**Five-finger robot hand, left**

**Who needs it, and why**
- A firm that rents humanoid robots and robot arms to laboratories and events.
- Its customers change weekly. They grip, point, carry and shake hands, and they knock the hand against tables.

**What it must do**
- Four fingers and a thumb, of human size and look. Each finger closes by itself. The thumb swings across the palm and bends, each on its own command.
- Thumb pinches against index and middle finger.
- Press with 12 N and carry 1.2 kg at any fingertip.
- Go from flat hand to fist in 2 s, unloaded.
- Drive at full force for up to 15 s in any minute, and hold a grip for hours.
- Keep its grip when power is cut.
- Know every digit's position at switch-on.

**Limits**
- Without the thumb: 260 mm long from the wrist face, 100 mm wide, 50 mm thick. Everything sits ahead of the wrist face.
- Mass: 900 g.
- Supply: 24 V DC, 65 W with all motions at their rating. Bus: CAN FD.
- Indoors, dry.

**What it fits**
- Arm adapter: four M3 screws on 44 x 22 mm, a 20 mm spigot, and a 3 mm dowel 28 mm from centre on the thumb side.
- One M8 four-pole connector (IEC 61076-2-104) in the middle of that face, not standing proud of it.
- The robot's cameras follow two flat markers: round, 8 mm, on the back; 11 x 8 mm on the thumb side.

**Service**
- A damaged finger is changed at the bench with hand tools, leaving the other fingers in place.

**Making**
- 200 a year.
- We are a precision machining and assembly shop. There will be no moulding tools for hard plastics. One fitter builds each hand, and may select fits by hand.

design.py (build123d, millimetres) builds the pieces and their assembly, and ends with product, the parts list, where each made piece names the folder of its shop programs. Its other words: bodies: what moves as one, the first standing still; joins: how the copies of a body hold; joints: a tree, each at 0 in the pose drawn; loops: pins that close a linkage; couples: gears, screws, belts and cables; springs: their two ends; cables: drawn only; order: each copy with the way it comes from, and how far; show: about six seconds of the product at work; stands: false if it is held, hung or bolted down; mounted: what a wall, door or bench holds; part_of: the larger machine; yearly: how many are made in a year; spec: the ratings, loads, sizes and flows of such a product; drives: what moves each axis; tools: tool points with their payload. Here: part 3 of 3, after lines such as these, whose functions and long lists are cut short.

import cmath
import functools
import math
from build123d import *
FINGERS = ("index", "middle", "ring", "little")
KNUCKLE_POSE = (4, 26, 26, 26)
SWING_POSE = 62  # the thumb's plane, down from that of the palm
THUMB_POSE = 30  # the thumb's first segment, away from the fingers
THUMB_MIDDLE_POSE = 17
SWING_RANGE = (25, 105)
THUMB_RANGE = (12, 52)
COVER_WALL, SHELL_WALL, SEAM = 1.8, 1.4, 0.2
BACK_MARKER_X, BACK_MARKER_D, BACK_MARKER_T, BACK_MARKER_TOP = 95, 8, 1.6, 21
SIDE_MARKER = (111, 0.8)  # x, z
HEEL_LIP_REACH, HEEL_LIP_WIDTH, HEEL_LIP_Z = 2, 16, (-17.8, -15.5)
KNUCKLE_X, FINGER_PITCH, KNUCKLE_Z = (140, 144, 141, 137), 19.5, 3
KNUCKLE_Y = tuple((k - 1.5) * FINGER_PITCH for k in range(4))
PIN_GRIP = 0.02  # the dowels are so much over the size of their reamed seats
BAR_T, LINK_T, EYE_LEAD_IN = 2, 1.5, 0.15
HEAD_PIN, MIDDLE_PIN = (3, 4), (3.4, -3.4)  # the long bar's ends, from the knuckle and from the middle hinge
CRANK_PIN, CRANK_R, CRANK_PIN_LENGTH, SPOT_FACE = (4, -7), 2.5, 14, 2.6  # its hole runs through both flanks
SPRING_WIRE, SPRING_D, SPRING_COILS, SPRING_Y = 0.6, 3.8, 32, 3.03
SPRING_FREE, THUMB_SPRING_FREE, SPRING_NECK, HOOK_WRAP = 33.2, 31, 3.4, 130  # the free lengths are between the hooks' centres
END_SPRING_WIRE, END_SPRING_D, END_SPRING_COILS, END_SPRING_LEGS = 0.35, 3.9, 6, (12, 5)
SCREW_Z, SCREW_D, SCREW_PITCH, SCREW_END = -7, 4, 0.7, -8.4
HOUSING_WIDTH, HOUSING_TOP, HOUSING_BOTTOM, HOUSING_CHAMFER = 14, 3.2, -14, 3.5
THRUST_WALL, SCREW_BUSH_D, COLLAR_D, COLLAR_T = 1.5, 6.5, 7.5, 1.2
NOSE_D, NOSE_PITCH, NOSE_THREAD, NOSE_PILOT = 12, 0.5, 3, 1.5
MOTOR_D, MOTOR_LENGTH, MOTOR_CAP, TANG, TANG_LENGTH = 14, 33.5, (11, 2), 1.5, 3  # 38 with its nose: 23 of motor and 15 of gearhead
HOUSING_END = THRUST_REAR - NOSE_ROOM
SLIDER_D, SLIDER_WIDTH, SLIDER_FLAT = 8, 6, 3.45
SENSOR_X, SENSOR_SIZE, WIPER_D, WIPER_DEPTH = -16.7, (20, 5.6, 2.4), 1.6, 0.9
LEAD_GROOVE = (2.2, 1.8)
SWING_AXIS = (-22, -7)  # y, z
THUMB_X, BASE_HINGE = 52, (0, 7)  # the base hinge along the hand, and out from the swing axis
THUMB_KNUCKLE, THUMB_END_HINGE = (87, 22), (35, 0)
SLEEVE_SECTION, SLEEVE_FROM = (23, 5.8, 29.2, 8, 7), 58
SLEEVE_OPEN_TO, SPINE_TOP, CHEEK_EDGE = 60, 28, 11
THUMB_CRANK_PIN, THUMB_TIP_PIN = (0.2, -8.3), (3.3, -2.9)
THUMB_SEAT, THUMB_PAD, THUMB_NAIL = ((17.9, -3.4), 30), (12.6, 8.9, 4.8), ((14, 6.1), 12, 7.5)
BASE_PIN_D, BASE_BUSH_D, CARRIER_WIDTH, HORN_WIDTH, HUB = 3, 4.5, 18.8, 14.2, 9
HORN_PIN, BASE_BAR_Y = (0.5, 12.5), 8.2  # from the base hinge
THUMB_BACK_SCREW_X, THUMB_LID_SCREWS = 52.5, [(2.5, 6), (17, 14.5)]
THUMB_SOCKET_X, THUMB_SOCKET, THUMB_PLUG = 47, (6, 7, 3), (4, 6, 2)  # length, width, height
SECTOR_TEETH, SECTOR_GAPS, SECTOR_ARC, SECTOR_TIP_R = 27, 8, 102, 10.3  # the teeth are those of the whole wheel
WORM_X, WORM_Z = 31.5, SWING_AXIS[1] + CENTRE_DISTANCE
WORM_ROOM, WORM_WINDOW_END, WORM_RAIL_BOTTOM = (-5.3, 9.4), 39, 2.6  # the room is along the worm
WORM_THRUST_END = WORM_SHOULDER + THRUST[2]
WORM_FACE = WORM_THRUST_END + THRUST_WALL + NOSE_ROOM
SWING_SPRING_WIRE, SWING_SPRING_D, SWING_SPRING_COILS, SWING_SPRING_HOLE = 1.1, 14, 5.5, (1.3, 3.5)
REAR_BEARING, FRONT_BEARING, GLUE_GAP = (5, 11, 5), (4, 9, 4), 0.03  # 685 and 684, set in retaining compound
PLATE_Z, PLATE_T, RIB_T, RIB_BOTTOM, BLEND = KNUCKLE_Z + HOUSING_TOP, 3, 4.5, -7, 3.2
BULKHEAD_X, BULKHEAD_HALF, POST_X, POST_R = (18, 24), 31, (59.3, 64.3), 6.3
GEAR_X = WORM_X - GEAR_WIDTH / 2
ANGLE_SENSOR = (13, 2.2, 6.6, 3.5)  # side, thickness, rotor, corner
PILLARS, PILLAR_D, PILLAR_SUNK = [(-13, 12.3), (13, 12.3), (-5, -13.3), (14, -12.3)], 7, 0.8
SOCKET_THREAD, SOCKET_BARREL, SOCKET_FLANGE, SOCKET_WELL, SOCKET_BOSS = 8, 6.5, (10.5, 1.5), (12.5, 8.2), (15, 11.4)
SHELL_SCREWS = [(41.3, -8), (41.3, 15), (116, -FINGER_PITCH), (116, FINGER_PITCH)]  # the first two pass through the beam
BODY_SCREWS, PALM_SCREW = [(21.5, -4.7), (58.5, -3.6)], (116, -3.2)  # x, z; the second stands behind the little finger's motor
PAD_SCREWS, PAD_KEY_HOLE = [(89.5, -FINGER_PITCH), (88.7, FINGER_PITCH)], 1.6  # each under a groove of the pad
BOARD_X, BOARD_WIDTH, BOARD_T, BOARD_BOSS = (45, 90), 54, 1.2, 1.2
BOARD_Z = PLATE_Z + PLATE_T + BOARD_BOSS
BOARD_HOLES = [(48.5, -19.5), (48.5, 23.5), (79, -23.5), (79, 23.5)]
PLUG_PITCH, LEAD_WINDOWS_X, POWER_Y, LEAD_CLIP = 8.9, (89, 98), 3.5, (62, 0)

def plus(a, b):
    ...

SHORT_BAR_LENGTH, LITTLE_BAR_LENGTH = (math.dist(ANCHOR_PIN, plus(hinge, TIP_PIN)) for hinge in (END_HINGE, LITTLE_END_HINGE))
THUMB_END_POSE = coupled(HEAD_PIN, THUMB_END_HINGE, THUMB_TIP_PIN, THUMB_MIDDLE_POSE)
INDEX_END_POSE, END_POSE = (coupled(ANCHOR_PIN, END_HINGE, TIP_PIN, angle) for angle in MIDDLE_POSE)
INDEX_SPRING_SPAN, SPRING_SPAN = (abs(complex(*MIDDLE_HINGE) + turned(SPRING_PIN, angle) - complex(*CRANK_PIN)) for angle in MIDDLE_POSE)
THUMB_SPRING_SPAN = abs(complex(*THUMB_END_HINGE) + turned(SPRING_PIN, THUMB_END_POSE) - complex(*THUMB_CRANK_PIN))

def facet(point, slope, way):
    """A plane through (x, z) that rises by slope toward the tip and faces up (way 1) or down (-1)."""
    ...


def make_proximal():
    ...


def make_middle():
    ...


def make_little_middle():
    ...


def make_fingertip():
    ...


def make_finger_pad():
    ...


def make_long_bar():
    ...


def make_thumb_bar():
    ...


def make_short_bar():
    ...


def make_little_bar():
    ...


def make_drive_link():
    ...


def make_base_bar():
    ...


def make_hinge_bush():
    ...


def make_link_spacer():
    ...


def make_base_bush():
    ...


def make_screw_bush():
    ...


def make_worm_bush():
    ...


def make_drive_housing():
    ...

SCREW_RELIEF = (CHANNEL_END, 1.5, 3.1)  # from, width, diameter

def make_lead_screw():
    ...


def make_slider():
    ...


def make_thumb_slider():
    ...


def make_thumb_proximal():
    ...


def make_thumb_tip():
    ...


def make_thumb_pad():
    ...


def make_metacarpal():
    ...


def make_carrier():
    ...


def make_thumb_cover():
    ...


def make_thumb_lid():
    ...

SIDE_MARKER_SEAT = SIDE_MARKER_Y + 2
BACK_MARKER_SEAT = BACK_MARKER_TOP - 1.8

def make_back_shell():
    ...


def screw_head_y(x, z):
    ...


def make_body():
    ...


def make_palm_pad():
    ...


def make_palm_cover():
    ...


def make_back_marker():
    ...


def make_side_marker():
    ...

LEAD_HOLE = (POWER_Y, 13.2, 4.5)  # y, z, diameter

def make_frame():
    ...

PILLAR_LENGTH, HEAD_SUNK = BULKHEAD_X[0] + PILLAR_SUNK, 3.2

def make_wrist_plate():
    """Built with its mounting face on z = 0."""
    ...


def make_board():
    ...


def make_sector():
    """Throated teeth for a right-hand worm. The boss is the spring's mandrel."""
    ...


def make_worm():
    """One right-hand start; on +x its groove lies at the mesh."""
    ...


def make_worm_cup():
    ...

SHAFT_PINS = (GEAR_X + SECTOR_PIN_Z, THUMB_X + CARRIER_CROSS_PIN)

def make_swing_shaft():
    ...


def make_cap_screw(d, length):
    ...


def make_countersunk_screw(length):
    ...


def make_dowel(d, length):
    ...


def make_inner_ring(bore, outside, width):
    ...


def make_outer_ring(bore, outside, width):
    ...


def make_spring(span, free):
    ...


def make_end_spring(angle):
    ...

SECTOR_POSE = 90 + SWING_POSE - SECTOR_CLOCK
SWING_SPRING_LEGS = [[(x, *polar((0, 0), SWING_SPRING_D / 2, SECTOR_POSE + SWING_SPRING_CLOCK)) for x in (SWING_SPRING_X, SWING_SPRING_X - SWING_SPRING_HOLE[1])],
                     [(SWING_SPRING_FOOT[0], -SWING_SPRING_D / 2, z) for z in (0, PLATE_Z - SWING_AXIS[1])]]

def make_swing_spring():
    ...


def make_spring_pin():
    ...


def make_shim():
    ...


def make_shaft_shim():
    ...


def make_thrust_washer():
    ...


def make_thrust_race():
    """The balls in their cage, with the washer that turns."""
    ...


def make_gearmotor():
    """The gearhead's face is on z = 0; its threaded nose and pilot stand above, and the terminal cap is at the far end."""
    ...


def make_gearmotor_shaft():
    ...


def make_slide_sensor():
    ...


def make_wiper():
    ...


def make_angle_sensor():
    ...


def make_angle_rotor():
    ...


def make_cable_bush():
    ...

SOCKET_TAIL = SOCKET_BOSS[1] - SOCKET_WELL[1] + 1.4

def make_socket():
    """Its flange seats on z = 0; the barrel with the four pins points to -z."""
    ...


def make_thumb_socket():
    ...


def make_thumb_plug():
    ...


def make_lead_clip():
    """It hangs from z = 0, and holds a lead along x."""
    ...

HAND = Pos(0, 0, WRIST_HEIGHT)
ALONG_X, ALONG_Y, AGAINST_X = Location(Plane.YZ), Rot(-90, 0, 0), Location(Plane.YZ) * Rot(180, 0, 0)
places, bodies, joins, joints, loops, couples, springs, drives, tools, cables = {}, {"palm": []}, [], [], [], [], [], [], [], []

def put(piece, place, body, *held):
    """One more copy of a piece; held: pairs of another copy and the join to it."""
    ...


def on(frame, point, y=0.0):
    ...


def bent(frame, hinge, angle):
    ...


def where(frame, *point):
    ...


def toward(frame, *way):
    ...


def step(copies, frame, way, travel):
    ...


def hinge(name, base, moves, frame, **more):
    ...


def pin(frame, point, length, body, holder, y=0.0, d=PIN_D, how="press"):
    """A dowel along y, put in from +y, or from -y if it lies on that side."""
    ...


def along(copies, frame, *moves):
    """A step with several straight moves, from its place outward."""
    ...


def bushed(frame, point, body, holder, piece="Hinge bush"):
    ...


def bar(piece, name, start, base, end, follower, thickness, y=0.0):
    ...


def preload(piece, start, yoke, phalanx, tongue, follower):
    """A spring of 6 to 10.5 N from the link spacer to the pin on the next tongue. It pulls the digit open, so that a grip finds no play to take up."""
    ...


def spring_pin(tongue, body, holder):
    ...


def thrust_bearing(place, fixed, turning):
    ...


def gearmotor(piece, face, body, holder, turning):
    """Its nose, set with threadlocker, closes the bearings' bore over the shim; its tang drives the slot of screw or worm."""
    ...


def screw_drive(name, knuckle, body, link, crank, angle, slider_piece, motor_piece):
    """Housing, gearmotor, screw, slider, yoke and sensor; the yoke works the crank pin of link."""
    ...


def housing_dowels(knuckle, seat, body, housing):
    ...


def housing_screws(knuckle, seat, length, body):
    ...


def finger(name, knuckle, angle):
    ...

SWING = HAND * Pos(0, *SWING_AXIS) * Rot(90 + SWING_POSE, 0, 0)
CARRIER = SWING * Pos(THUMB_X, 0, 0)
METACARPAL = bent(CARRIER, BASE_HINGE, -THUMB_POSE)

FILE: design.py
def swing_drive():
    """The carrier on its shaft, and the worm that swings it and holds it."""
    axial = lambda x: HAND * Pos(x, *SWING_AXIS) * ALONG_X
    # The worm is turned until its groove takes the sector's middle tooth
    mesh = HAND * Location(Plane((WORM_X, SWING_AXIS[0], WORM_Z), x_dir=(0, 0, -1), z_dir=(0, 1, 0)))
    spun = mesh * Rot(0, 0, (SECTOR_POSE - 90) * SECTOR_TEETH)
    joints.append({"name": "thumb swing", "type": "hinge", "on": "palm", "moves": "carrier", "at": where(axial(WORM_X), 0, 0, 0), "axis": [1, 0, 0], "range": [v - SWING_POSE for v in SWING_RANGE]})
    hinge("swing rotor", "palm", "swing rotor", HAND * Pos(WORM_X, SWING_AXIS[0], WORM_Z))
    cup = put("Worm cup", mesh * Pos(0, 0, WORM_ROOM[0]) * Rot(0, -90, 0), "palm", "Frame-1", "glue")
    worm, thrust = put("Worm", spun, "swing rotor"), thrust_bearing(mesh * Pos(0, 0, WORM_THRUST_END) * Rot(180, 0, 0), "palm", "swing rotor")
    guide = put("Worm bush", mesh * Pos(0, 0, WORM_THRUST_END + THRUST_WALL / 2) * Rot(0, -90, 0), "palm", "Frame-1", "glue")
    shim, motor = gearmotor("Thumb motor", spun * Pos(0, 0, WORM_FACE) * Rot(180, 0, 0), "palm", "Frame-1", "swing rotor")
    bearings = [[put(f"{name} bearing outer", axial(x), "palm", "Frame-1", "glue"), put(f"{name} bearing inner", axial(x), "carrier")] for name, x in (("Rear", BULKHEAD_X[0]), ("Front", POST_X[0]))]
    shaft, carrier, sector = put("Swing shaft", SWING, "carrier"), put("Thumb carrier", CARRIER, "carrier"), put("Gear sector", axial(GEAR_X) * Rot(0, 0, SECTOR_POSE), "carrier")
    back = axial(BULKHEAD_X[0]) * Rot(180, 0, 0)
    sensor = [put("Angle sensor", back, "palm", "Frame-1", "glue"), put("Angle rotor", back, "carrier", shaft, "glue")]
    # 100 to 185 N mm keep the sector on one flank of the worm, however the thumb's weight pulls
    coil = HAND * Pos(0, *SWING_AXIS)
    spring = put("Swing spring", coil, "palm")
    springs.append({"copy": spring, "from": ["palm", where(coil, *SWING_SPRING_LEGS[1][1])], "to": ["carrier", where(coil, *SWING_SPRING_LEGS[0][1])]})
    couples.append({"follows": "swing rotor", "drive": "thumb swing", "ratio": SECTOR_TEETH, "between": [worm, sector]})
    # 200 mN m, geared 27 to 1, of which worm and bearings pass just over 35%; 12 N on the open thumb asks 1.6 N m
    drives.append({"joint": "thumb swing", "by": motor, "rated": 1.9, "peak": 2.6, "speed": 85})
    return [*(step(copies, HAND, FLANK, 70) for copies in (cup, worm, thrust, guide, shim, motor)), along(bearings[1], HAND, (-6, 0, 0), (0, 0, -30)),
            {"group": "sector", "steps": [{"put": [sector]}, step(spring, HAND, (1, 0, 0), 14)]}, step("@sector", HAND, DOWN, 30),
            {"group": "carrier", "steps": [{"put": [carrier]}, bushed(CARRIER, BASE_HINGE, "carrier", carrier, "Base bush")]}, step("@carrier", CARRIER, (0, 0, 1), 30),
            step(shaft, HAND, WRIST, 50), step(put("Shaft shim", axial(0), "carrier"), HAND, WRIST, 10), step(bearings[0], HAND, WRIST, 10),
            pin(SWING, (SHAFT_PINS[1], 0), 14, "carrier", carrier), pin(SWING, (SHAFT_PINS[0], 0), 9.5, "carrier", sector), step(sensor, HAND, WRIST, 6)]

def thumb():
    knuckle = on(METACARPAL, THUMB_KNUCKLE)
    second = bent(knuckle, (0, 0), THUMB_MIDDLE_POSE)
    third = bent(second, THUMB_END_HINGE, THUMB_END_POSE)
    a, b, c, seat, horn = "thumb metacarpal", "thumb proximal", "thumb tip", third * facet(*THUMB_SEAT, -1).location, plus(BASE_HINGE, HORN_PIN)
    hinge("thumb base", "carrier", a, METACARPAL, range=[THUMB_POSE - v for v in reversed(THUMB_RANGE)])
    hinge("thumb middle joint", a, b, second)
    hinge("thumb end joint", b, c, third)
    unit, motor, trunnion, crank = screw_drive("thumb", knuckle, a, b, THUMB_CRANK_PIN, THUMB_MIDDLE_POSE, "Thumb slider", "Thumb motor")
    housing, metacarpal, proximal, tip = unit[0]["put"][0], put("Thumb metacarpal", METACARPAL, a), put("Thumb phalanx", second, b), put("Thumb tip", third, c)
    base_bars = [bar("Base bar", f"thumb base bar {k}", trunnion, "thumb slider", on(CARRIER, horn), "carrier", BAR_T, y) for k, y in ((1, -BASE_BAR_Y), (2, BASE_BAR_Y))]
    unit += [step(base_bars[0], knuckle, (0, -1, 0), 5), step(base_bars[1], knuckle, (0, 1, 0), 5)]
    # The sleeve passes low over the base bars' eyes, and is lifted to the housing's seat
    inline = on(METACARPAL, (THUMB_SOCKET_X, THUMB_KNUCKLE[1] + HOUSING_BOTTOM - THUMB_SOCKET[2] / 2))
    socket = put("Thumb socket", inline, a, housing, "glue")
    steps = [*unit, along(metacarpal, knuckle, (-41.5, 0, 0), (0, 0, -0.8), (-45, 0, 0)), housing_dowels(knuckle, SPINE_TOP - THUMB_KNUCKLE[1], a, housing),
             step(housing_screws(knuckle, SPINE_TOP - THUMB_KNUCKLE[1], 6, a), knuckle, (0, 0, 1), 10), step(socket, knuckle, (0, 0, -1), 8),
             step(bar("Thumb bar", "thumb bar", on(knuckle, HEAD_PIN), a, on(third, THUMB_TIP_PIN), c, BAR_T), second, (1, 0, 0), 10), pin(knuckle, HEAD_PIN, 8, a, housing),
             preload("Thumb spring", crank, "thumb link", b, third, c),
             along(proximal, second, (5, 0, 0), (0, 0, 0.6), (45, 0, 0)), pin(second, (0, 0), 18, b, proximal), pin(second, THUMB_CRANK_PIN, CRANK_PIN_LENGTH, b, proximal),
             {"group": c, "steps": [{"put": [tip]}, step(put("Thumb pad", seat, c, tip, "glue"), seat, (0, 0, 1), 6), bushed(third, (0, 0), c, tip), spring_pin(third, c, tip)]},
             step(f"@{c}", second, (1, 0, 0), 15), pin(second, THUMB_END_HINGE, 18, b, proximal), pin(third, THUMB_TIP_PIN, 5, c, tip),
             step(put("Thumb lid", METACARPAL, a), METACARPAL, (0, -1, 0), 15),
             step([put("Screw M1.6x3", on(METACARPAL, point, -SLEEVE_SECTION[0] / 2 - 1.1) * Rot(90, 0, 0), a) for point in THUMB_LID_SCREWS], METACARPAL, (0, -1, 0), 8)]
    # 200 mN m on the greased screw gives 555 N, and 490 N after slider and pins, on an arm of 6 with the thumb open; there 12 N at the tip asks most, 470 N
    drives.append({"joint": "thumb base", "by": motor, "rated": 2.9, "peak": 4, "speed": 28})
    tools.append({"on": tip, "at": where(seat, 3, 0, THUMB_PAD[2]), "payload_kg": 1.2})
    return [{"group": "thumb", "steps": steps}, step("@thumb", CARRIER, (0, 0, 1), 40),
            pin(METACARPAL, (0, 0), 22, a, metacarpal, d=BASE_PIN_D, how="glue"), pin(CARRIER, horn, 18, "carrier", "Thumb carrier-1", how="glue"),
            along(put("Thumb plug", inline, a, socket, "press"), METACARPAL, (-5, 0, 0), (0, 0, -6)),
            step(put("Thumb cover", METACARPAL, a), METACARPAL, (0, 1, 0), 30),
            step(put("Screw M2x6", on(METACARPAL, (THUMB_BACK_SCREW_X, SPINE_TOP + 3)), a), METACARPAL, (0, 0, 1), 10)]


def palm_part(piece, way, travel, place=HAND, *held):
    return step(put(piece, place, "palm", *held), HAND, way, travel)


def palm_screws(piece, way, points):
    return step([put(piece, HAND * Location(Plane(point, z_dir=way)), "palm") for point in points], HAND, way, 30)


UP, DOWN, WRIST, FLANK = (0, 0, 1), (0, 0, -1), (-1, 0, 0), (0, 1, 0)
KNUCKLES = [HAND * Pos(x, y, KNUCKLE_Z) for x, y in zip(KNUCKLE_X, KNUCKLE_Y)]
flank_points = [(x, screw_head_y(x, z), z) for x, z in (*BODY_SCREWS, PALM_SCREW)]
order = [{"put": [put("Frame", HAND, "palm")]}, palm_part("Cable bush", WRIST, 10, HAND * Pos(BULKHEAD_X[0], *LEAD_HOLE[:2]) * ALONG_X, "Frame-1", "press"), *swing_drive(),
         palm_part("Lead clip", DOWN, 25, HAND * Pos(*LEAD_CLIP, PLATE_Z), "Frame-1", "glue"),
         *(s for name, knuckle, angle in zip(FINGERS, KNUCKLES, KNUCKLE_POSE) for s in finger(name, knuckle, angle)),
         palm_part("Control board", UP, 15, HAND * Pos(BOARD_X[0], 0, BOARD_Z)), palm_screws("Screw M2x5", UP, [(*p, BOARD_Z + BOARD_T) for p in BOARD_HOLES]),
         palm_part("Body", WRIST, 100), palm_screws("Countersunk M2x8", FLANK, flank_points[:2]),
         {"group": "wrist", "steps": [{"put": [put("Wrist plate", HAND * ALONG_X, "palm")]}, palm_part("Socket", WRIST, 18, HAND * Pos(SOCKET_WELL[1], 0, 0) * ALONG_X)]},
         step("@wrist", HAND, WRIST, 30), palm_screws("Screw M3x20", WRIST, [(HEAD_SUNK, *p) for p in PILLARS]), palm_part("Back shell", UP, 25),
         palm_screws("Screw M2x20", DOWN, [(*p, RIB_BOTTOM) for p in SHELL_SCREWS[:2]]), palm_screws("Screw M2x6", DOWN, [(*p, PLATE_Z) for p in SHELL_SCREWS[2:]]),
         along(put("Palm cover", HAND, "palm"), HAND, (HEEL_LIP_REACH + SEAM, 0, 0), (0, 0, -35)),
         palm_screws("Screw M2x6", DOWN, [(*p, RIB_BOTTOM - 2) for p in PAD_SCREWS]), palm_screws("Countersunk M2x5", FLANK, flank_points[2:]),
         palm_part("Palm pad", DOWN, 10, HAND, "Palm cover-1", "glue"), *thumb(),
         palm_part("Back marker", UP, 6, HAND * Pos(BACK_MARKER_X, 0, BACK_MARKER_SEAT) * Rot(0, -90, 0), "Back shell-1", "glue"),
         palm_part("Side marker", (0, -1, 0), 6, on(HAND, SIDE_MARKER, SIDE_MARKER_SEAT) * Rot(90, 0, 0), "Back shell-1", "glue")]

# Rails: 24 V, 2.6 A with all motors at their rating and 3.7 A at their limit, from the arm through the wrist socket, the power lead, J1 and fuse F1 to the six bridges U1 to U6.
#        3.3 V, 0.15 A, from the board's step-down converter to the controller, the CAN FD transceiver and the six potentiometers.
# Each motor (24 V, 0.45 A, in the fingers 0.43 to keep within 65 W, limited to 0.61) hangs on its own bridge, which senses and limits its current, and shares a keyed five-pole plug with its potentiometer:
# index U1 J2, middle U2 J3, thumb base U3 J4, ring U4 J5, little U5 J6, thumb swing U6 J7. The wipers go to the controller's converter.
# There is no brake: the screws (lead angle 3.6 degrees, friction angle 7.9) and the worm lock themselves, so the controller switches a stalled motor off after a second and the grip stays.
# The arm's stop button cuts the 24 V. The power lead is threaded through its grommet before its contacts go into the plug.
FORWARD, LEAD_Z, PLUG_Z = (1, 0, 0), PLATE_Z - 1.6, BOARD_Z + BOARD_T + 1.5
PLUGS = dict(zip(("index", "middle", "thumb", "ring", "little", "swing"), ((k - 2.5) * PLUG_PITCH for k in range(6))))


def lead(d, finish, *stations):
    """A station is a body, a frame, a point and a direction."""
    cables.append({"d": d, "finish": finish, "through": [[body, where(frame, *point), toward(frame, *Vector(way).normalized())] for body, frame, point, way in stations]})


def in_palm(*stations):
    return [("palm", HAND, point, way) for point, way in stations]


def up_to_plug(name, y, beside=0.0):
    """Forward under the plate, up through its window, and back into the plug."""
    x, plug = BOARD_X[1] + 0.5, PLUGS[name] + beside
    return in_palm(((x, y, LEAD_Z), FORWARD), ((x + (PLUG_Z - LEAD_Z) / 2, y, (LEAD_Z + PLUG_Z) / 2), UP), ((x, plug, PLUG_Z), WRIST), ((BOARD_X[1] - 0.5, plug, PLUG_Z), WRIST))


def from_motor(x, y, z):
    """Out of the top of a motor's terminal cap."""
    return in_palm(((x + 0.7, y, z + MOTOR_CAP[0] / 2 - 0.2), UP), ((x + 4.2, y, LEAD_Z), FORWARD))


SENSOR_LEAD = (SENSOR_X - SENSOR_SIZE[0] / 2, 0, HOUSING_TOP - LEAD_GROOVE[1] / 2)
for name, knuckle, x, y in zip(FINGERS, KNUCKLES, KNUCKLE_X, KNUCKLE_Y):
    side = math.copysign(1, y)
    way = side * max(abs(PLUGS[name]) + 1.5, abs(y) - 5)
    lead(1.1, "red rubber", *from_motor(x + HOUSING_END - MOTOR_LENGTH, y, KNUCKLE_Z + SCREW_Z), *up_to_plug(name, way, side * 1.5))
    lead(0.9, "white rubber", ("palm", knuckle, SENSOR_LEAD, WRIST),
         *in_palm(((LEAD_WINDOWS_X[1] + 1, y, KNUCKLE_Z + SENSOR_LEAD[2]), WRIST), ((LEAD_WINDOWS_X[1] - 2.5, y, PLATE_Z + PLATE_T), UP), ((BOARD_X[1] - 0.5, PLUGS[name] - side, PLUG_Z), WRIST)))
# The swing's potentiometer is wired to its motor's cap, round the bulkhead; one five-core lead runs on beside the board
SWING_CAP_Y = SWING_AXIS[0] + WORM_FACE + MOTOR_LENGTH - MOTOR_CAP[1] / 2
lead(0.9, "white rubber", *in_palm(((BULKHEAD_X[0] - 1.1, SWING_AXIS[0] + ANGLE_SENSOR[0] / 2, SWING_AXIS[1]), FLANK), ((16.5, 12, -5.5), (0, 1, 0.2)), ((16, 25, 5), (0, 0.3, 1)),
                                   ((21, 27, 11.4), FORWARD), ((WORM_X - 3.7, SWING_CAP_Y, WORM_Z + 3.7), (0.8, 0, -0.6))))
lead(1.3, "red rubber", *in_palm(((WORM_X + 3.4, SWING_CAP_Y, WORM_Z + 4), (1, 0, 0.1)), ((BOARD_X[0], 28.2, 10), FORWARD), ((BOARD_X[1] + 1, 31, 10.2), FORWARD),
                                 ((BOARD_X[1] + 5.5, 26.7, 12), (0, -1, 0.2)), ((BOARD_X[1] - 0.5, PLUGS["swing"], PLUG_Z), WRIST)))
# The thumb's potentiometer is wired to its motor's cap, and that to the socket under the housing.
# The palm's five-core lead is laid before the covers, with its plug out of the window; it passes close to the swing axis, and has a loop of slack before its clip
THUMB_CAP = (THUMB_KNUCKLE[0] + HOUSING_END - MOTOR_LENGTH + MOTOR_CAP[1] / 2, THUMB_KNUCKLE[1] + SCREW_Z)
INLINE_Z = THUMB_KNUCKLE[1] + HOUSING_BOTTOM - THUMB_SOCKET[2] / 2
in_thumb = lambda *stations: [("thumb metacarpal", METACARPAL, point, way) for point, way in stations]
lead(0.9, "white rubber", *in_thumb(((THUMB_KNUCKLE[0] + SENSOR_LEAD[0], 0, THUMB_KNUCKLE[1] + SENSOR_LEAD[2]), WRIST), ((30, 0, THUMB_KNUCKLE[1] + SENSOR_LEAD[2]), WRIST),
                                    ((THUMB_CAP[0] + 2.5, 0, 22.9), WRIST), ((THUMB_CAP[0], 0, THUMB_CAP[1] + MOTOR_CAP[0] / 2 - 0.2), DOWN)))
lead(1.1, "red rubber", *in_thumb(((THUMB_CAP[0], 3.6, THUMB_CAP[1] - 3.9), (0, 0.3, -1)), ((20, 5, 8.6), FORWARD), ((THUMB_SOCKET_X + 3, 5, 7.4), FORWARD),
                                  ((THUMB_SOCKET_X + THUMB_SOCKET[0] + 3.2, 3, 7), (0, -1, 0)), ((THUMB_SOCKET_X + THUMB_SOCKET[0], 0.5, INLINE_Z), WRIST)))
lead(1.3, "black rubber", *in_thumb(((THUMB_SOCKET_X - 3, 0, INLINE_Z), WRIST), ((36, -4.2, 7.6), (-1, -0.2, 0.1)), ((21, -4.8, 8.5), WRIST), ((11, -6, 3.5), (-0.7, -0.2, -0.7))), ("carrier", CARRIER, (6.3, -7.8, 1), DOWN),
     *in_palm(((64, -8, -13), (0.3, 1, 0)), ((58, 3, -8), (-1, 0.2, 0.3)), ((51, 1, -1), UP), ((LEAD_CLIP[0] - 4, LEAD_CLIP[1], LEAD_Z), FORWARD), ((LEAD_CLIP[0] + 4, LEAD_CLIP[1], LEAD_Z), FORWARD)),
     *up_to_plug("thumb", -3.4))
# Supply, return and the bus pair
for colour, y, z in (("red", -0.6, 0.6), ("black", 0.6, 0.6), ("white", -0.6, -0.6), ("blue", 0.6, -0.6)):
    lead(1.2, f"{colour} rubber", *in_palm(((SOCKET_WELL[1] + SOCKET_TAIL - 0.8 - z, y, 3.2), UP), ((BULKHEAD_X[0] - 1, POWER_Y + y, LEAD_HOLE[1] + z), FORWARD), ((BULKHEAD_X[1], POWER_Y + y, LEAD_HOLE[1] + z), FORWARD),
                                           ((WORM_X, POWER_Y + y, WORM_Z + MOTOR_D / 2 + 1.6 + z), FORWARD), ((BOARD_X[0] + 0.5, POWER_Y + 3 * y - 1.5 * z, PLUG_Z - 0.4), FORWARD)))


def made(folder, material, finish, **more):
    return {"folder": folder, "material": material, "finish": finish, **more}


def thread(male, d, pitch, start, end):
    return [{"male": male, "d": d, "pitch": pitch, "from": start, "to": end}]


ALLOY, HARD_ALLOY, HARD_STAINLESS, FREE_STAINLESS = "aluminium 6061-T6", "aluminium 7075-T6", "stainless spring steel 301", "stainless steel 303"
TOUGH_STEEL, BRONZE, RUBBER, SATIN, BLACK = "alloy steel 42CrMo4", "phosphor bronze", "rubber NBR", "aluminium", "#303030 paint"
# One winding for all: 11.4 mN m an ampere, 21 ohms, 20,000 rpm; it bears 0.25 A for good, and 0.45 A for 30% of a minute. The two planetary stages pass 80%; speeds are without load
GEARMOTOR = "coreless DC motor 14 mm, 24 V 0.43 A, geared 36:1, 141 mN m, 555 rpm"
THUMB_MOTOR = "coreless DC motor 14 mm, 24 V 0.45 A, geared 49:1, 200 mN m, 410 rpm"
SPRING = f"extension spring {SPRING_WIRE} x {SPRING_D}, {SPRING_COILS} coils, 1.1 N/mm, initial tension 3 N, open hooks"
END_SPRING = f"torsion spring {END_SPRING_WIRE} x {END_SPRING_D}, {END_SPRING_COILS} coils, 1.8 N mm/rad, wound up 50 degrees on the straight finger"
SWING_SPRING = f"torsion spring {SWING_SPRING_WIRE} x {SWING_SPRING_D}, {SWING_SPRING_COILS} coils, left hand, music wire EN 10270-1 DH, 61 N mm/rad, wound up 95 degrees with the thumb flat"
THRUST_BEARING, SLIDE_SENSOR, TURN_SENSOR = "thrust ball bearing F5-10M, 5 x 10 x 4", "slide potentiometer 10k, 12 mm travel", "hollow-shaft potentiometer 10k, 5 mm bore"
NOSE = thread(True, NOSE_D, NOSE_PITCH, [0, 0, 0], [0, 0, NOSE_THREAD])
SOCKET_NECK = thread(True, SOCKET_THREAD, 0.5, [0, 0, 0], [0, 0, SOCKET_BOSS[1] - SOCKET_WELL[1]])
NUT = thread(False, SCREW_D, SCREW_PITCH, [-SLIDER_FLAT, 0, 0], [SLIDER_D / 2, 0, 0])
closed = {f"{name} knuckle": 76 - angle for name, angle in zip(FINGERS, KNUCKLE_POSE)}
opened = {f"{name} knuckle": -angle for name, angle in zip(FINGERS, KNUCKLE_POSE)}

product = {
    "name": "Five-finger dexterous robot hand, left",
    "yearly": 200,
    "pieces": {
        "Frame": made("frame", ALLOY, SATIN), "Wrist plate": made("wrist_plate", ALLOY, SATIN), "Back shell": made("back_shell", ALLOY, SATIN),
        "Body": made("body", "PA12", "#808080 paint"), "Palm cover": made("palm_cover", "PA12", BLACK), "Palm pad": made("palm_pad", RUBBER, "black rubber"),
        "Back marker": made("back_marker", ALLOY, SATIN), "Side marker": made("side_marker", ALLOY, SATIN),
        "Control board": made("control_board", "FR4", "green"),
        "Drive housing": made("drive_housing", HARD_ALLOY, SATIN),
        "Lead screw": made("lead_screw", FREE_STAINLESS, "stainless steel", threads=thread(True, SCREW_D, SCREW_PITCH, [SCREW_END, 0, 0], [sum(SCREW_RELIEF[:2]), 0, 0])),
        "Slider": made("slider", BRONZE, "bronze", threads=NUT), "Thumb slider": made("thumb_slider", BRONZE, "bronze", threads=NUT),
        "Drive link": made("drive_link", HARD_STAINLESS, "stainless steel"), "Long bar": made("long_bar", HARD_STAINLESS, "stainless steel"), "Short bar": made("short_bar", HARD_STAINLESS, "stainless steel"),
        "Thumb bar": made("thumb_bar", HARD_STAINLESS, "stainless steel"), "Base bar": made("base_bar", HARD_STAINLESS, "stainless steel"),
        "Hinge bush": made("hinge_bush", BRONZE, "bronze"), "Link spacer": made("link_spacer", BRONZE, "bronze"), "Base bush": made("base_bush", BRONZE, "bronze"),
        "Screw bush": made("screw_bush", BRONZE, "bronze"),
        "Proximal phalanx": made("proximal", ALLOY, SATIN), "Middle phalanx": made("middle", ALLOY, SATIN), "Fingertip": made("fingertip", ALLOY, SATIN),
        "Little phalanx": made("little_middle", ALLOY, SATIN), "Little bar": made("little_bar", HARD_STAINLESS, "stainless steel"),
        "Finger pad": made("finger_pad", RUBBER, "black rubber"), "Thumb pad": made("thumb_pad", RUBBER, "black rubber"),
        "Thumb carrier": made("carrier", HARD_ALLOY, SATIN), "Thumb metacarpal": made("metacarpal", ALLOY, SATIN),
        "Thumb phalanx": made("thumb_proximal", ALLOY, SATIN), "Thumb tip": made("thumb_tip", ALLOY, SATIN),
        "Thumb cover": made("thumb_cover", "PA12", BLACK), "Thumb lid": made("thumb_lid", "PA12", BLACK),
        "Swing shaft": made("swing_shaft", TOUGH_STEEL, "blackened steel"), "Gear sector": made("sector", BRONZE, "bronze"), "Worm": made("worm", TOUGH_STEEL, "blackened steel"),
        "Worm bush": made("worm_bush", BRONZE, "bronze"), "Worm cup": made("worm_cup", BRONZE, "bronze"),
        "Gearmotor": {"bought": GEARMOTOR, "finish": "steel", "grams": 26, "threads": NOSE}, "Gearmotor shaft": {"bought": GEARMOTOR, "finish": "steel", "grams": 0.5},
        "Thumb motor": {"bought": THUMB_MOTOR, "finish": "steel", "grams": 26, "threads": NOSE}, "Thumb motor shaft": {"bought": THUMB_MOTOR, "finish": "steel", "grams": 0.5},
        **{name: {"bought": f"{SPRING}, free length {free}, fitted at {span:.1f}", "material": HARD_STAINLESS, "finish": "stainless steel", "grams": 0.8}
           for name, free, span in (("Spring", SPRING_FREE, SPRING_SPAN), ("Index spring", SPRING_FREE, INDEX_SPRING_SPAN), ("Thumb spring", THUMB_SPRING_FREE, THUMB_SPRING_SPAN))},
        **{name: {"bought": f"{END_SPRING}, bent {angle:.0f} more", "material": HARD_STAINLESS, "finish": "stainless steel", "grams": 0.1}
           for name, angle in (("End spring", END_POSE), ("Index end spring", INDEX_END_POSE))},
        "Swing spring": {"bought": SWING_SPRING, "material": "spring steel", "finish": "steel", "grams": 2},
        "Spring pin": {"bought": "slotted spring pin ISO 8752, 1.5 x 8", "material": HARD_STAINLESS, "finish": "stainless steel"},
        "Shim": {"bought": "shim ring 5 x 10, chosen from 0.2 to 0.4 in steps of 0.02", "material": HARD_STAINLESS, "finish": "stainless steel"},
        "Shaft shim": {"bought": "shim ring 5 x 6.5, chosen from 0.9 to 1.1 in steps of 0.02", "material": HARD_STAINLESS, "finish": "stainless steel"},
        "Thrust washer": {"bought": THRUST_BEARING, "finish": "steel", "grams": 0.5}, "Thrust race": {"bought": THRUST_BEARING, "finish": "steel", "grams": 0.8},
        "Slide sensor": {"bought": SLIDE_SENSOR, "finish": "black plastic", "grams": 0.6}, "Wiper": {"bought": SLIDE_SENSOR, "finish": "white plastic", "grams": 0.1},
        "Angle sensor": {"bought": TURN_SENSOR, "finish": "black plastic", "grams": 0.4}, "Angle rotor": {"bought": TURN_SENSOR, "finish": "white plastic", "grams": 0.1},
        "Socket": {"bought": "M8 x 1 panel connector, male, 4 poles, keyed, 30 V 4 A", "finish": "nickel", "grams": 3, "threads": SOCKET_NECK},
        **{name: {"bought": f"wire-to-wire {name.split()[1]}, 5 poles at 1 mm, keyed, 50 V 1 A", "material": "PA6", "finish": "white plastic", "grams": 0.1} for name in ("Thumb socket", "Thumb plug")},
        "Lead clip": {"bought": "self-adhesive cable clip for 1.3 mm", "material": "PA6", "finish": "white plastic"},
        "Cable bush": {"bought": "rubber grommet, flanged, 3 mm cable in a 4.5 mm hole", "material": RUBBER, "finish": "black rubber"},
        "Rear bearing outer": {"bought": "BEARING 685"}, "Rear bearing inner": {"bought": "BEARING 685"},
        "Front bearing outer": {"bought": "BEARING 684"}, "Front bearing inner": {"bought": "BEARING 684"},
        **{name: {"bought": name.replace(kind, standard)} for name in places for kind, standard in (("Screw", "ISO4762"), ("Countersunk", "ISO10642")) if name.startswith(f"{kind} M")},
        **{name: {"bought": name.replace("Dowel", "hardened dowel pin") + f", {PIN_GRIP} oversize", "material": "bearing steel 100Cr6", "finish": "steel"} for name in places if name.startswith("Dowel")},
    },
    "bodies": bodies, "joins": joins, "joints": joints, "loops": loops, "couples": couples, "springs": springs, "drives": drives, "tools": tools, "cables": cables, "order": order,
    "show": [{"move": {**opened, "thumb swing": -35, "thumb base": -20}, "seconds": 0.8},
             {"move": {"thumb swing": 20, "thumb base": 3, "index knuckle": 26}, "seconds": 1},
             {"move": {"thumb swing": 37, "thumb base": -8, "index knuckle": opened["index knuckle"]}, "seconds": 0.6},
             {"move": {"thumb base": 6, "middle knuckle": 2.5}, "seconds": 0.6},
             {"move": {"thumb swing": -10, "thumb base": -12, "middle knuckle": opened["middle knuckle"]}, "seconds": 0.7},
             {"move": closed, "seconds": 1.6},
             {"move": {"thumb base": 8}, "seconds": 0.8},
             {"move": {name: 0 for name in (*closed, "thumb swing", "thumb base")}, "seconds": 1.5}],
    "stands": False, "mounted": ["Wrist plate-1"], "part_of": "humanoid robot arm",
    # Lead screws, worm, sliders, thrust bearings and pins are greased for life with lithium grease with MoS2 (NLGI 2).
    # All fixing screws are set with threadlocker. The back shell comes off after the palm cover, with the thumb swung out, and bares the board and its plugs
    "spec": {"grams": 780, "volts": 24, "watts": 65, "loads": [{"on": tool["on"], "newtons": 12, "at": tool["at"]} for tool in (tools[0], tools[-1])]},
}

if __name__ == "__main__":
    copies = lambda name, shape: [place * shape for place in places[name]]
    assembly = Compound(children=[
        *copies("Frame", make_frame()),  # Frame
        *copies("Wrist plate", make_wrist_plate()),  # Wrist plate
        *copies("Body", make_body()),  # Body
        *copies("Back shell", make_back_shell()),  # Back shell
        *copies("Palm cover", make_palm_cover()),  # Palm cover
        *copies("Palm pad", make_palm_pad()),  # Palm pad
        *copies("Back marker", make_back_marker()),  # Back marker
        *copies("Side marker", make_side_marker()),  # Side marker
        *copies("Control board", make_board()),  # Control board
        *copies("Socket", make_socket()),  # Socket
        *copies("Cable bush", make_cable_bush()),  # Cable bush
        *copies("Lead clip", make_lead_clip()),  # Lead clip
        *copies("Thumb socket", make_thumb_socket()),  # Thumb socket
        *copies("Thumb plug", make_thumb_plug()),  # Thumb plug
        *copies("Drive housing", make_drive_housing()),  # Drive housing
        *copies("Gearmotor", make_gearmotor()),  # Gearmotor
        *copies("Gearmotor shaft", make_gearmotor_shaft()),  # Gearmotor shaft
        *copies("Thumb motor", make_gearmotor()),  # Thumb motor
        *copies("Thumb motor shaft", make_gearmotor_shaft()),  # Thumb motor shaft
        *copies("Lead screw", make_lead_screw()),  # Lead screw
        *copies("Screw bush", make_screw_bush()),  # Screw bush
        *copies("Shim", make_shim()),  # Shim
        *copies("Thrust washer", make_thrust_washer()),  # Thrust washer
        *copies("Thrust race", make_thrust_race()),  # Thrust race
        *copies("Slider", make_slider()),  # Slider
        *copies("Thumb slider", make_thumb_slider()),  # Thumb slider
        *copies("Slide sensor", make_slide_sensor()),  # Slide sensor
        *copies("Wiper", make_wiper()),  # Wiper
        *copies("Drive link", make_drive_link()),  # Drive link
        *copies("Link spacer", make_link_spacer()),  # Link spacer
        *copies("Proximal phalanx", make_proximal()),  # Proximal phalanx
        *copies("Middle phalanx", make_middle()),  # Middle phalanx
        *copies("Little phalanx", make_little_middle()),  # Little phalanx
        *copies("Fingertip", make_fingertip()),  # Fingertip
        *copies("Finger pad", make_finger_pad()),  # Finger pad
        *copies("Long bar", make_long_bar()),  # Long bar
        *copies("Short bar", make_short_bar()),  # Short bar
        *copies("Little bar", make_little_bar()),  # Little bar
        *copies("Hinge bush", make_hinge_bush()),  # Hinge bush
        *copies("Worm", make_worm()),  # Worm
        *copies("Worm bush", make_worm_bush()),  # Worm bush
        *copies("Worm cup", make_worm_cup()),  # Worm cup
        *copies("Shaft shim", make_shaft_shim()),  # Shaft shim
        *copies("Gear sector", make_sector()),  # Gear sector
        *copies("Swing shaft", make_swing_shaft()),  # Swing shaft
        *copies("Angle sensor", make_angle_sensor()),  # Angle sensor
        *copies("Angle rotor", make_angle_rotor()),  # Angle rotor
        *copies("Thumb carrier", make_carrier()),  # Thumb carrier
        *copies("Base bush", make_base_bush()),  # Base bush
        *copies("Thumb metacarpal", make_metacarpal()),  # Thumb metacarpal
        *copies("Base bar", make_base_bar()),  # Base bar
        *copies("Thumb phalanx", make_thumb_proximal()),  # Thumb phalanx
        *copies("Thumb bar", make_thumb_bar()),  # Thumb bar
        *copies("Thumb tip", make_thumb_tip()),  # Thumb tip
        *copies("Thumb pad", make_thumb_pad()),  # Thumb pad
        *copies("Thumb cover", make_thumb_cover()),  # Thumb cover
        *copies("Thumb lid", make_thumb_lid()),  # Thumb lid
        *copies("Rear bearing outer", make_outer_ring(*REAR_BEARING)),  # Rear bearing outer
        *copies("Rear bearing inner", make_inner_ring(*REAR_BEARING)),  # Rear bearing inner
        *copies("Front bearing outer", make_outer_ring(*FRONT_BEARING)),  # Front bearing outer
        *copies("Front bearing inner", make_inner_ring(*FRONT_BEARING)),  # Front bearing inner
        *copies("Dowel 2x5", make_dowel(2, 5)),  # Dowel 2x5
        *copies("Dowel 2x6", make_dowel(2, 6)),  # Dowel 2x6
        *copies("Dowel 2x8", make_dowel(2, 8)),  # Dowel 2x8
        *copies("Dowel 2x9.5", make_dowel(2, 9.5)),  # Dowel 2x9.5
        *copies("Dowel 2x14", make_dowel(2, 14)),  # Dowel 2x14
        *copies("Dowel 2x16", make_dowel(2, 16)),  # Dowel 2x16
        *copies("Dowel 2x18", make_dowel(2, 18)),  # Dowel 2x18
        *copies("Dowel 3x22", make_dowel(3, 22)),  # Dowel 3x22
        *copies("Screw M1.6x3", make_cap_screw(1.6, 3)),  # Screw M1.6x3
        *copies("Screw M2x5", make_cap_screw(2, 5)),  # Screw M2x5
        *copies("Screw M2x6", make_cap_screw(2, 6)),  # Screw M2x6
        *copies("Screw M2x20", make_cap_screw(2, 20)),  # Screw M2x20
        *copies("Screw M3x20", make_cap_screw(3, 20)),  # Screw M3x20
        *copies("Countersunk M2x5", make_countersunk_screw(5)),  # Countersunk M2x5
        *copies("Countersunk M2x8", make_countersunk_screw(8)),  # Countersunk M2x8
        *copies("Spring", make_spring(SPRING_SPAN, SPRING_FREE)),  # Spring
        *copies("Index spring", make_spring(INDEX_SPRING_SPAN, SPRING_FREE)),  # Index spring
        *copies("Thumb spring", make_spring(THUMB_SPRING_SPAN, THUMB_SPRING_FREE)),  # Thumb spring
        *copies("End spring", make_end_spring(END_POSE)),  # End spring
        *copies("Index end spring", make_end_spring(INDEX_END_POSE)),  # Index end spring
        *copies("Swing spring", make_swing_spring()),  # Swing spring
        *copies("Spring pin", make_spring_pin()),  # Spring pin
    ])
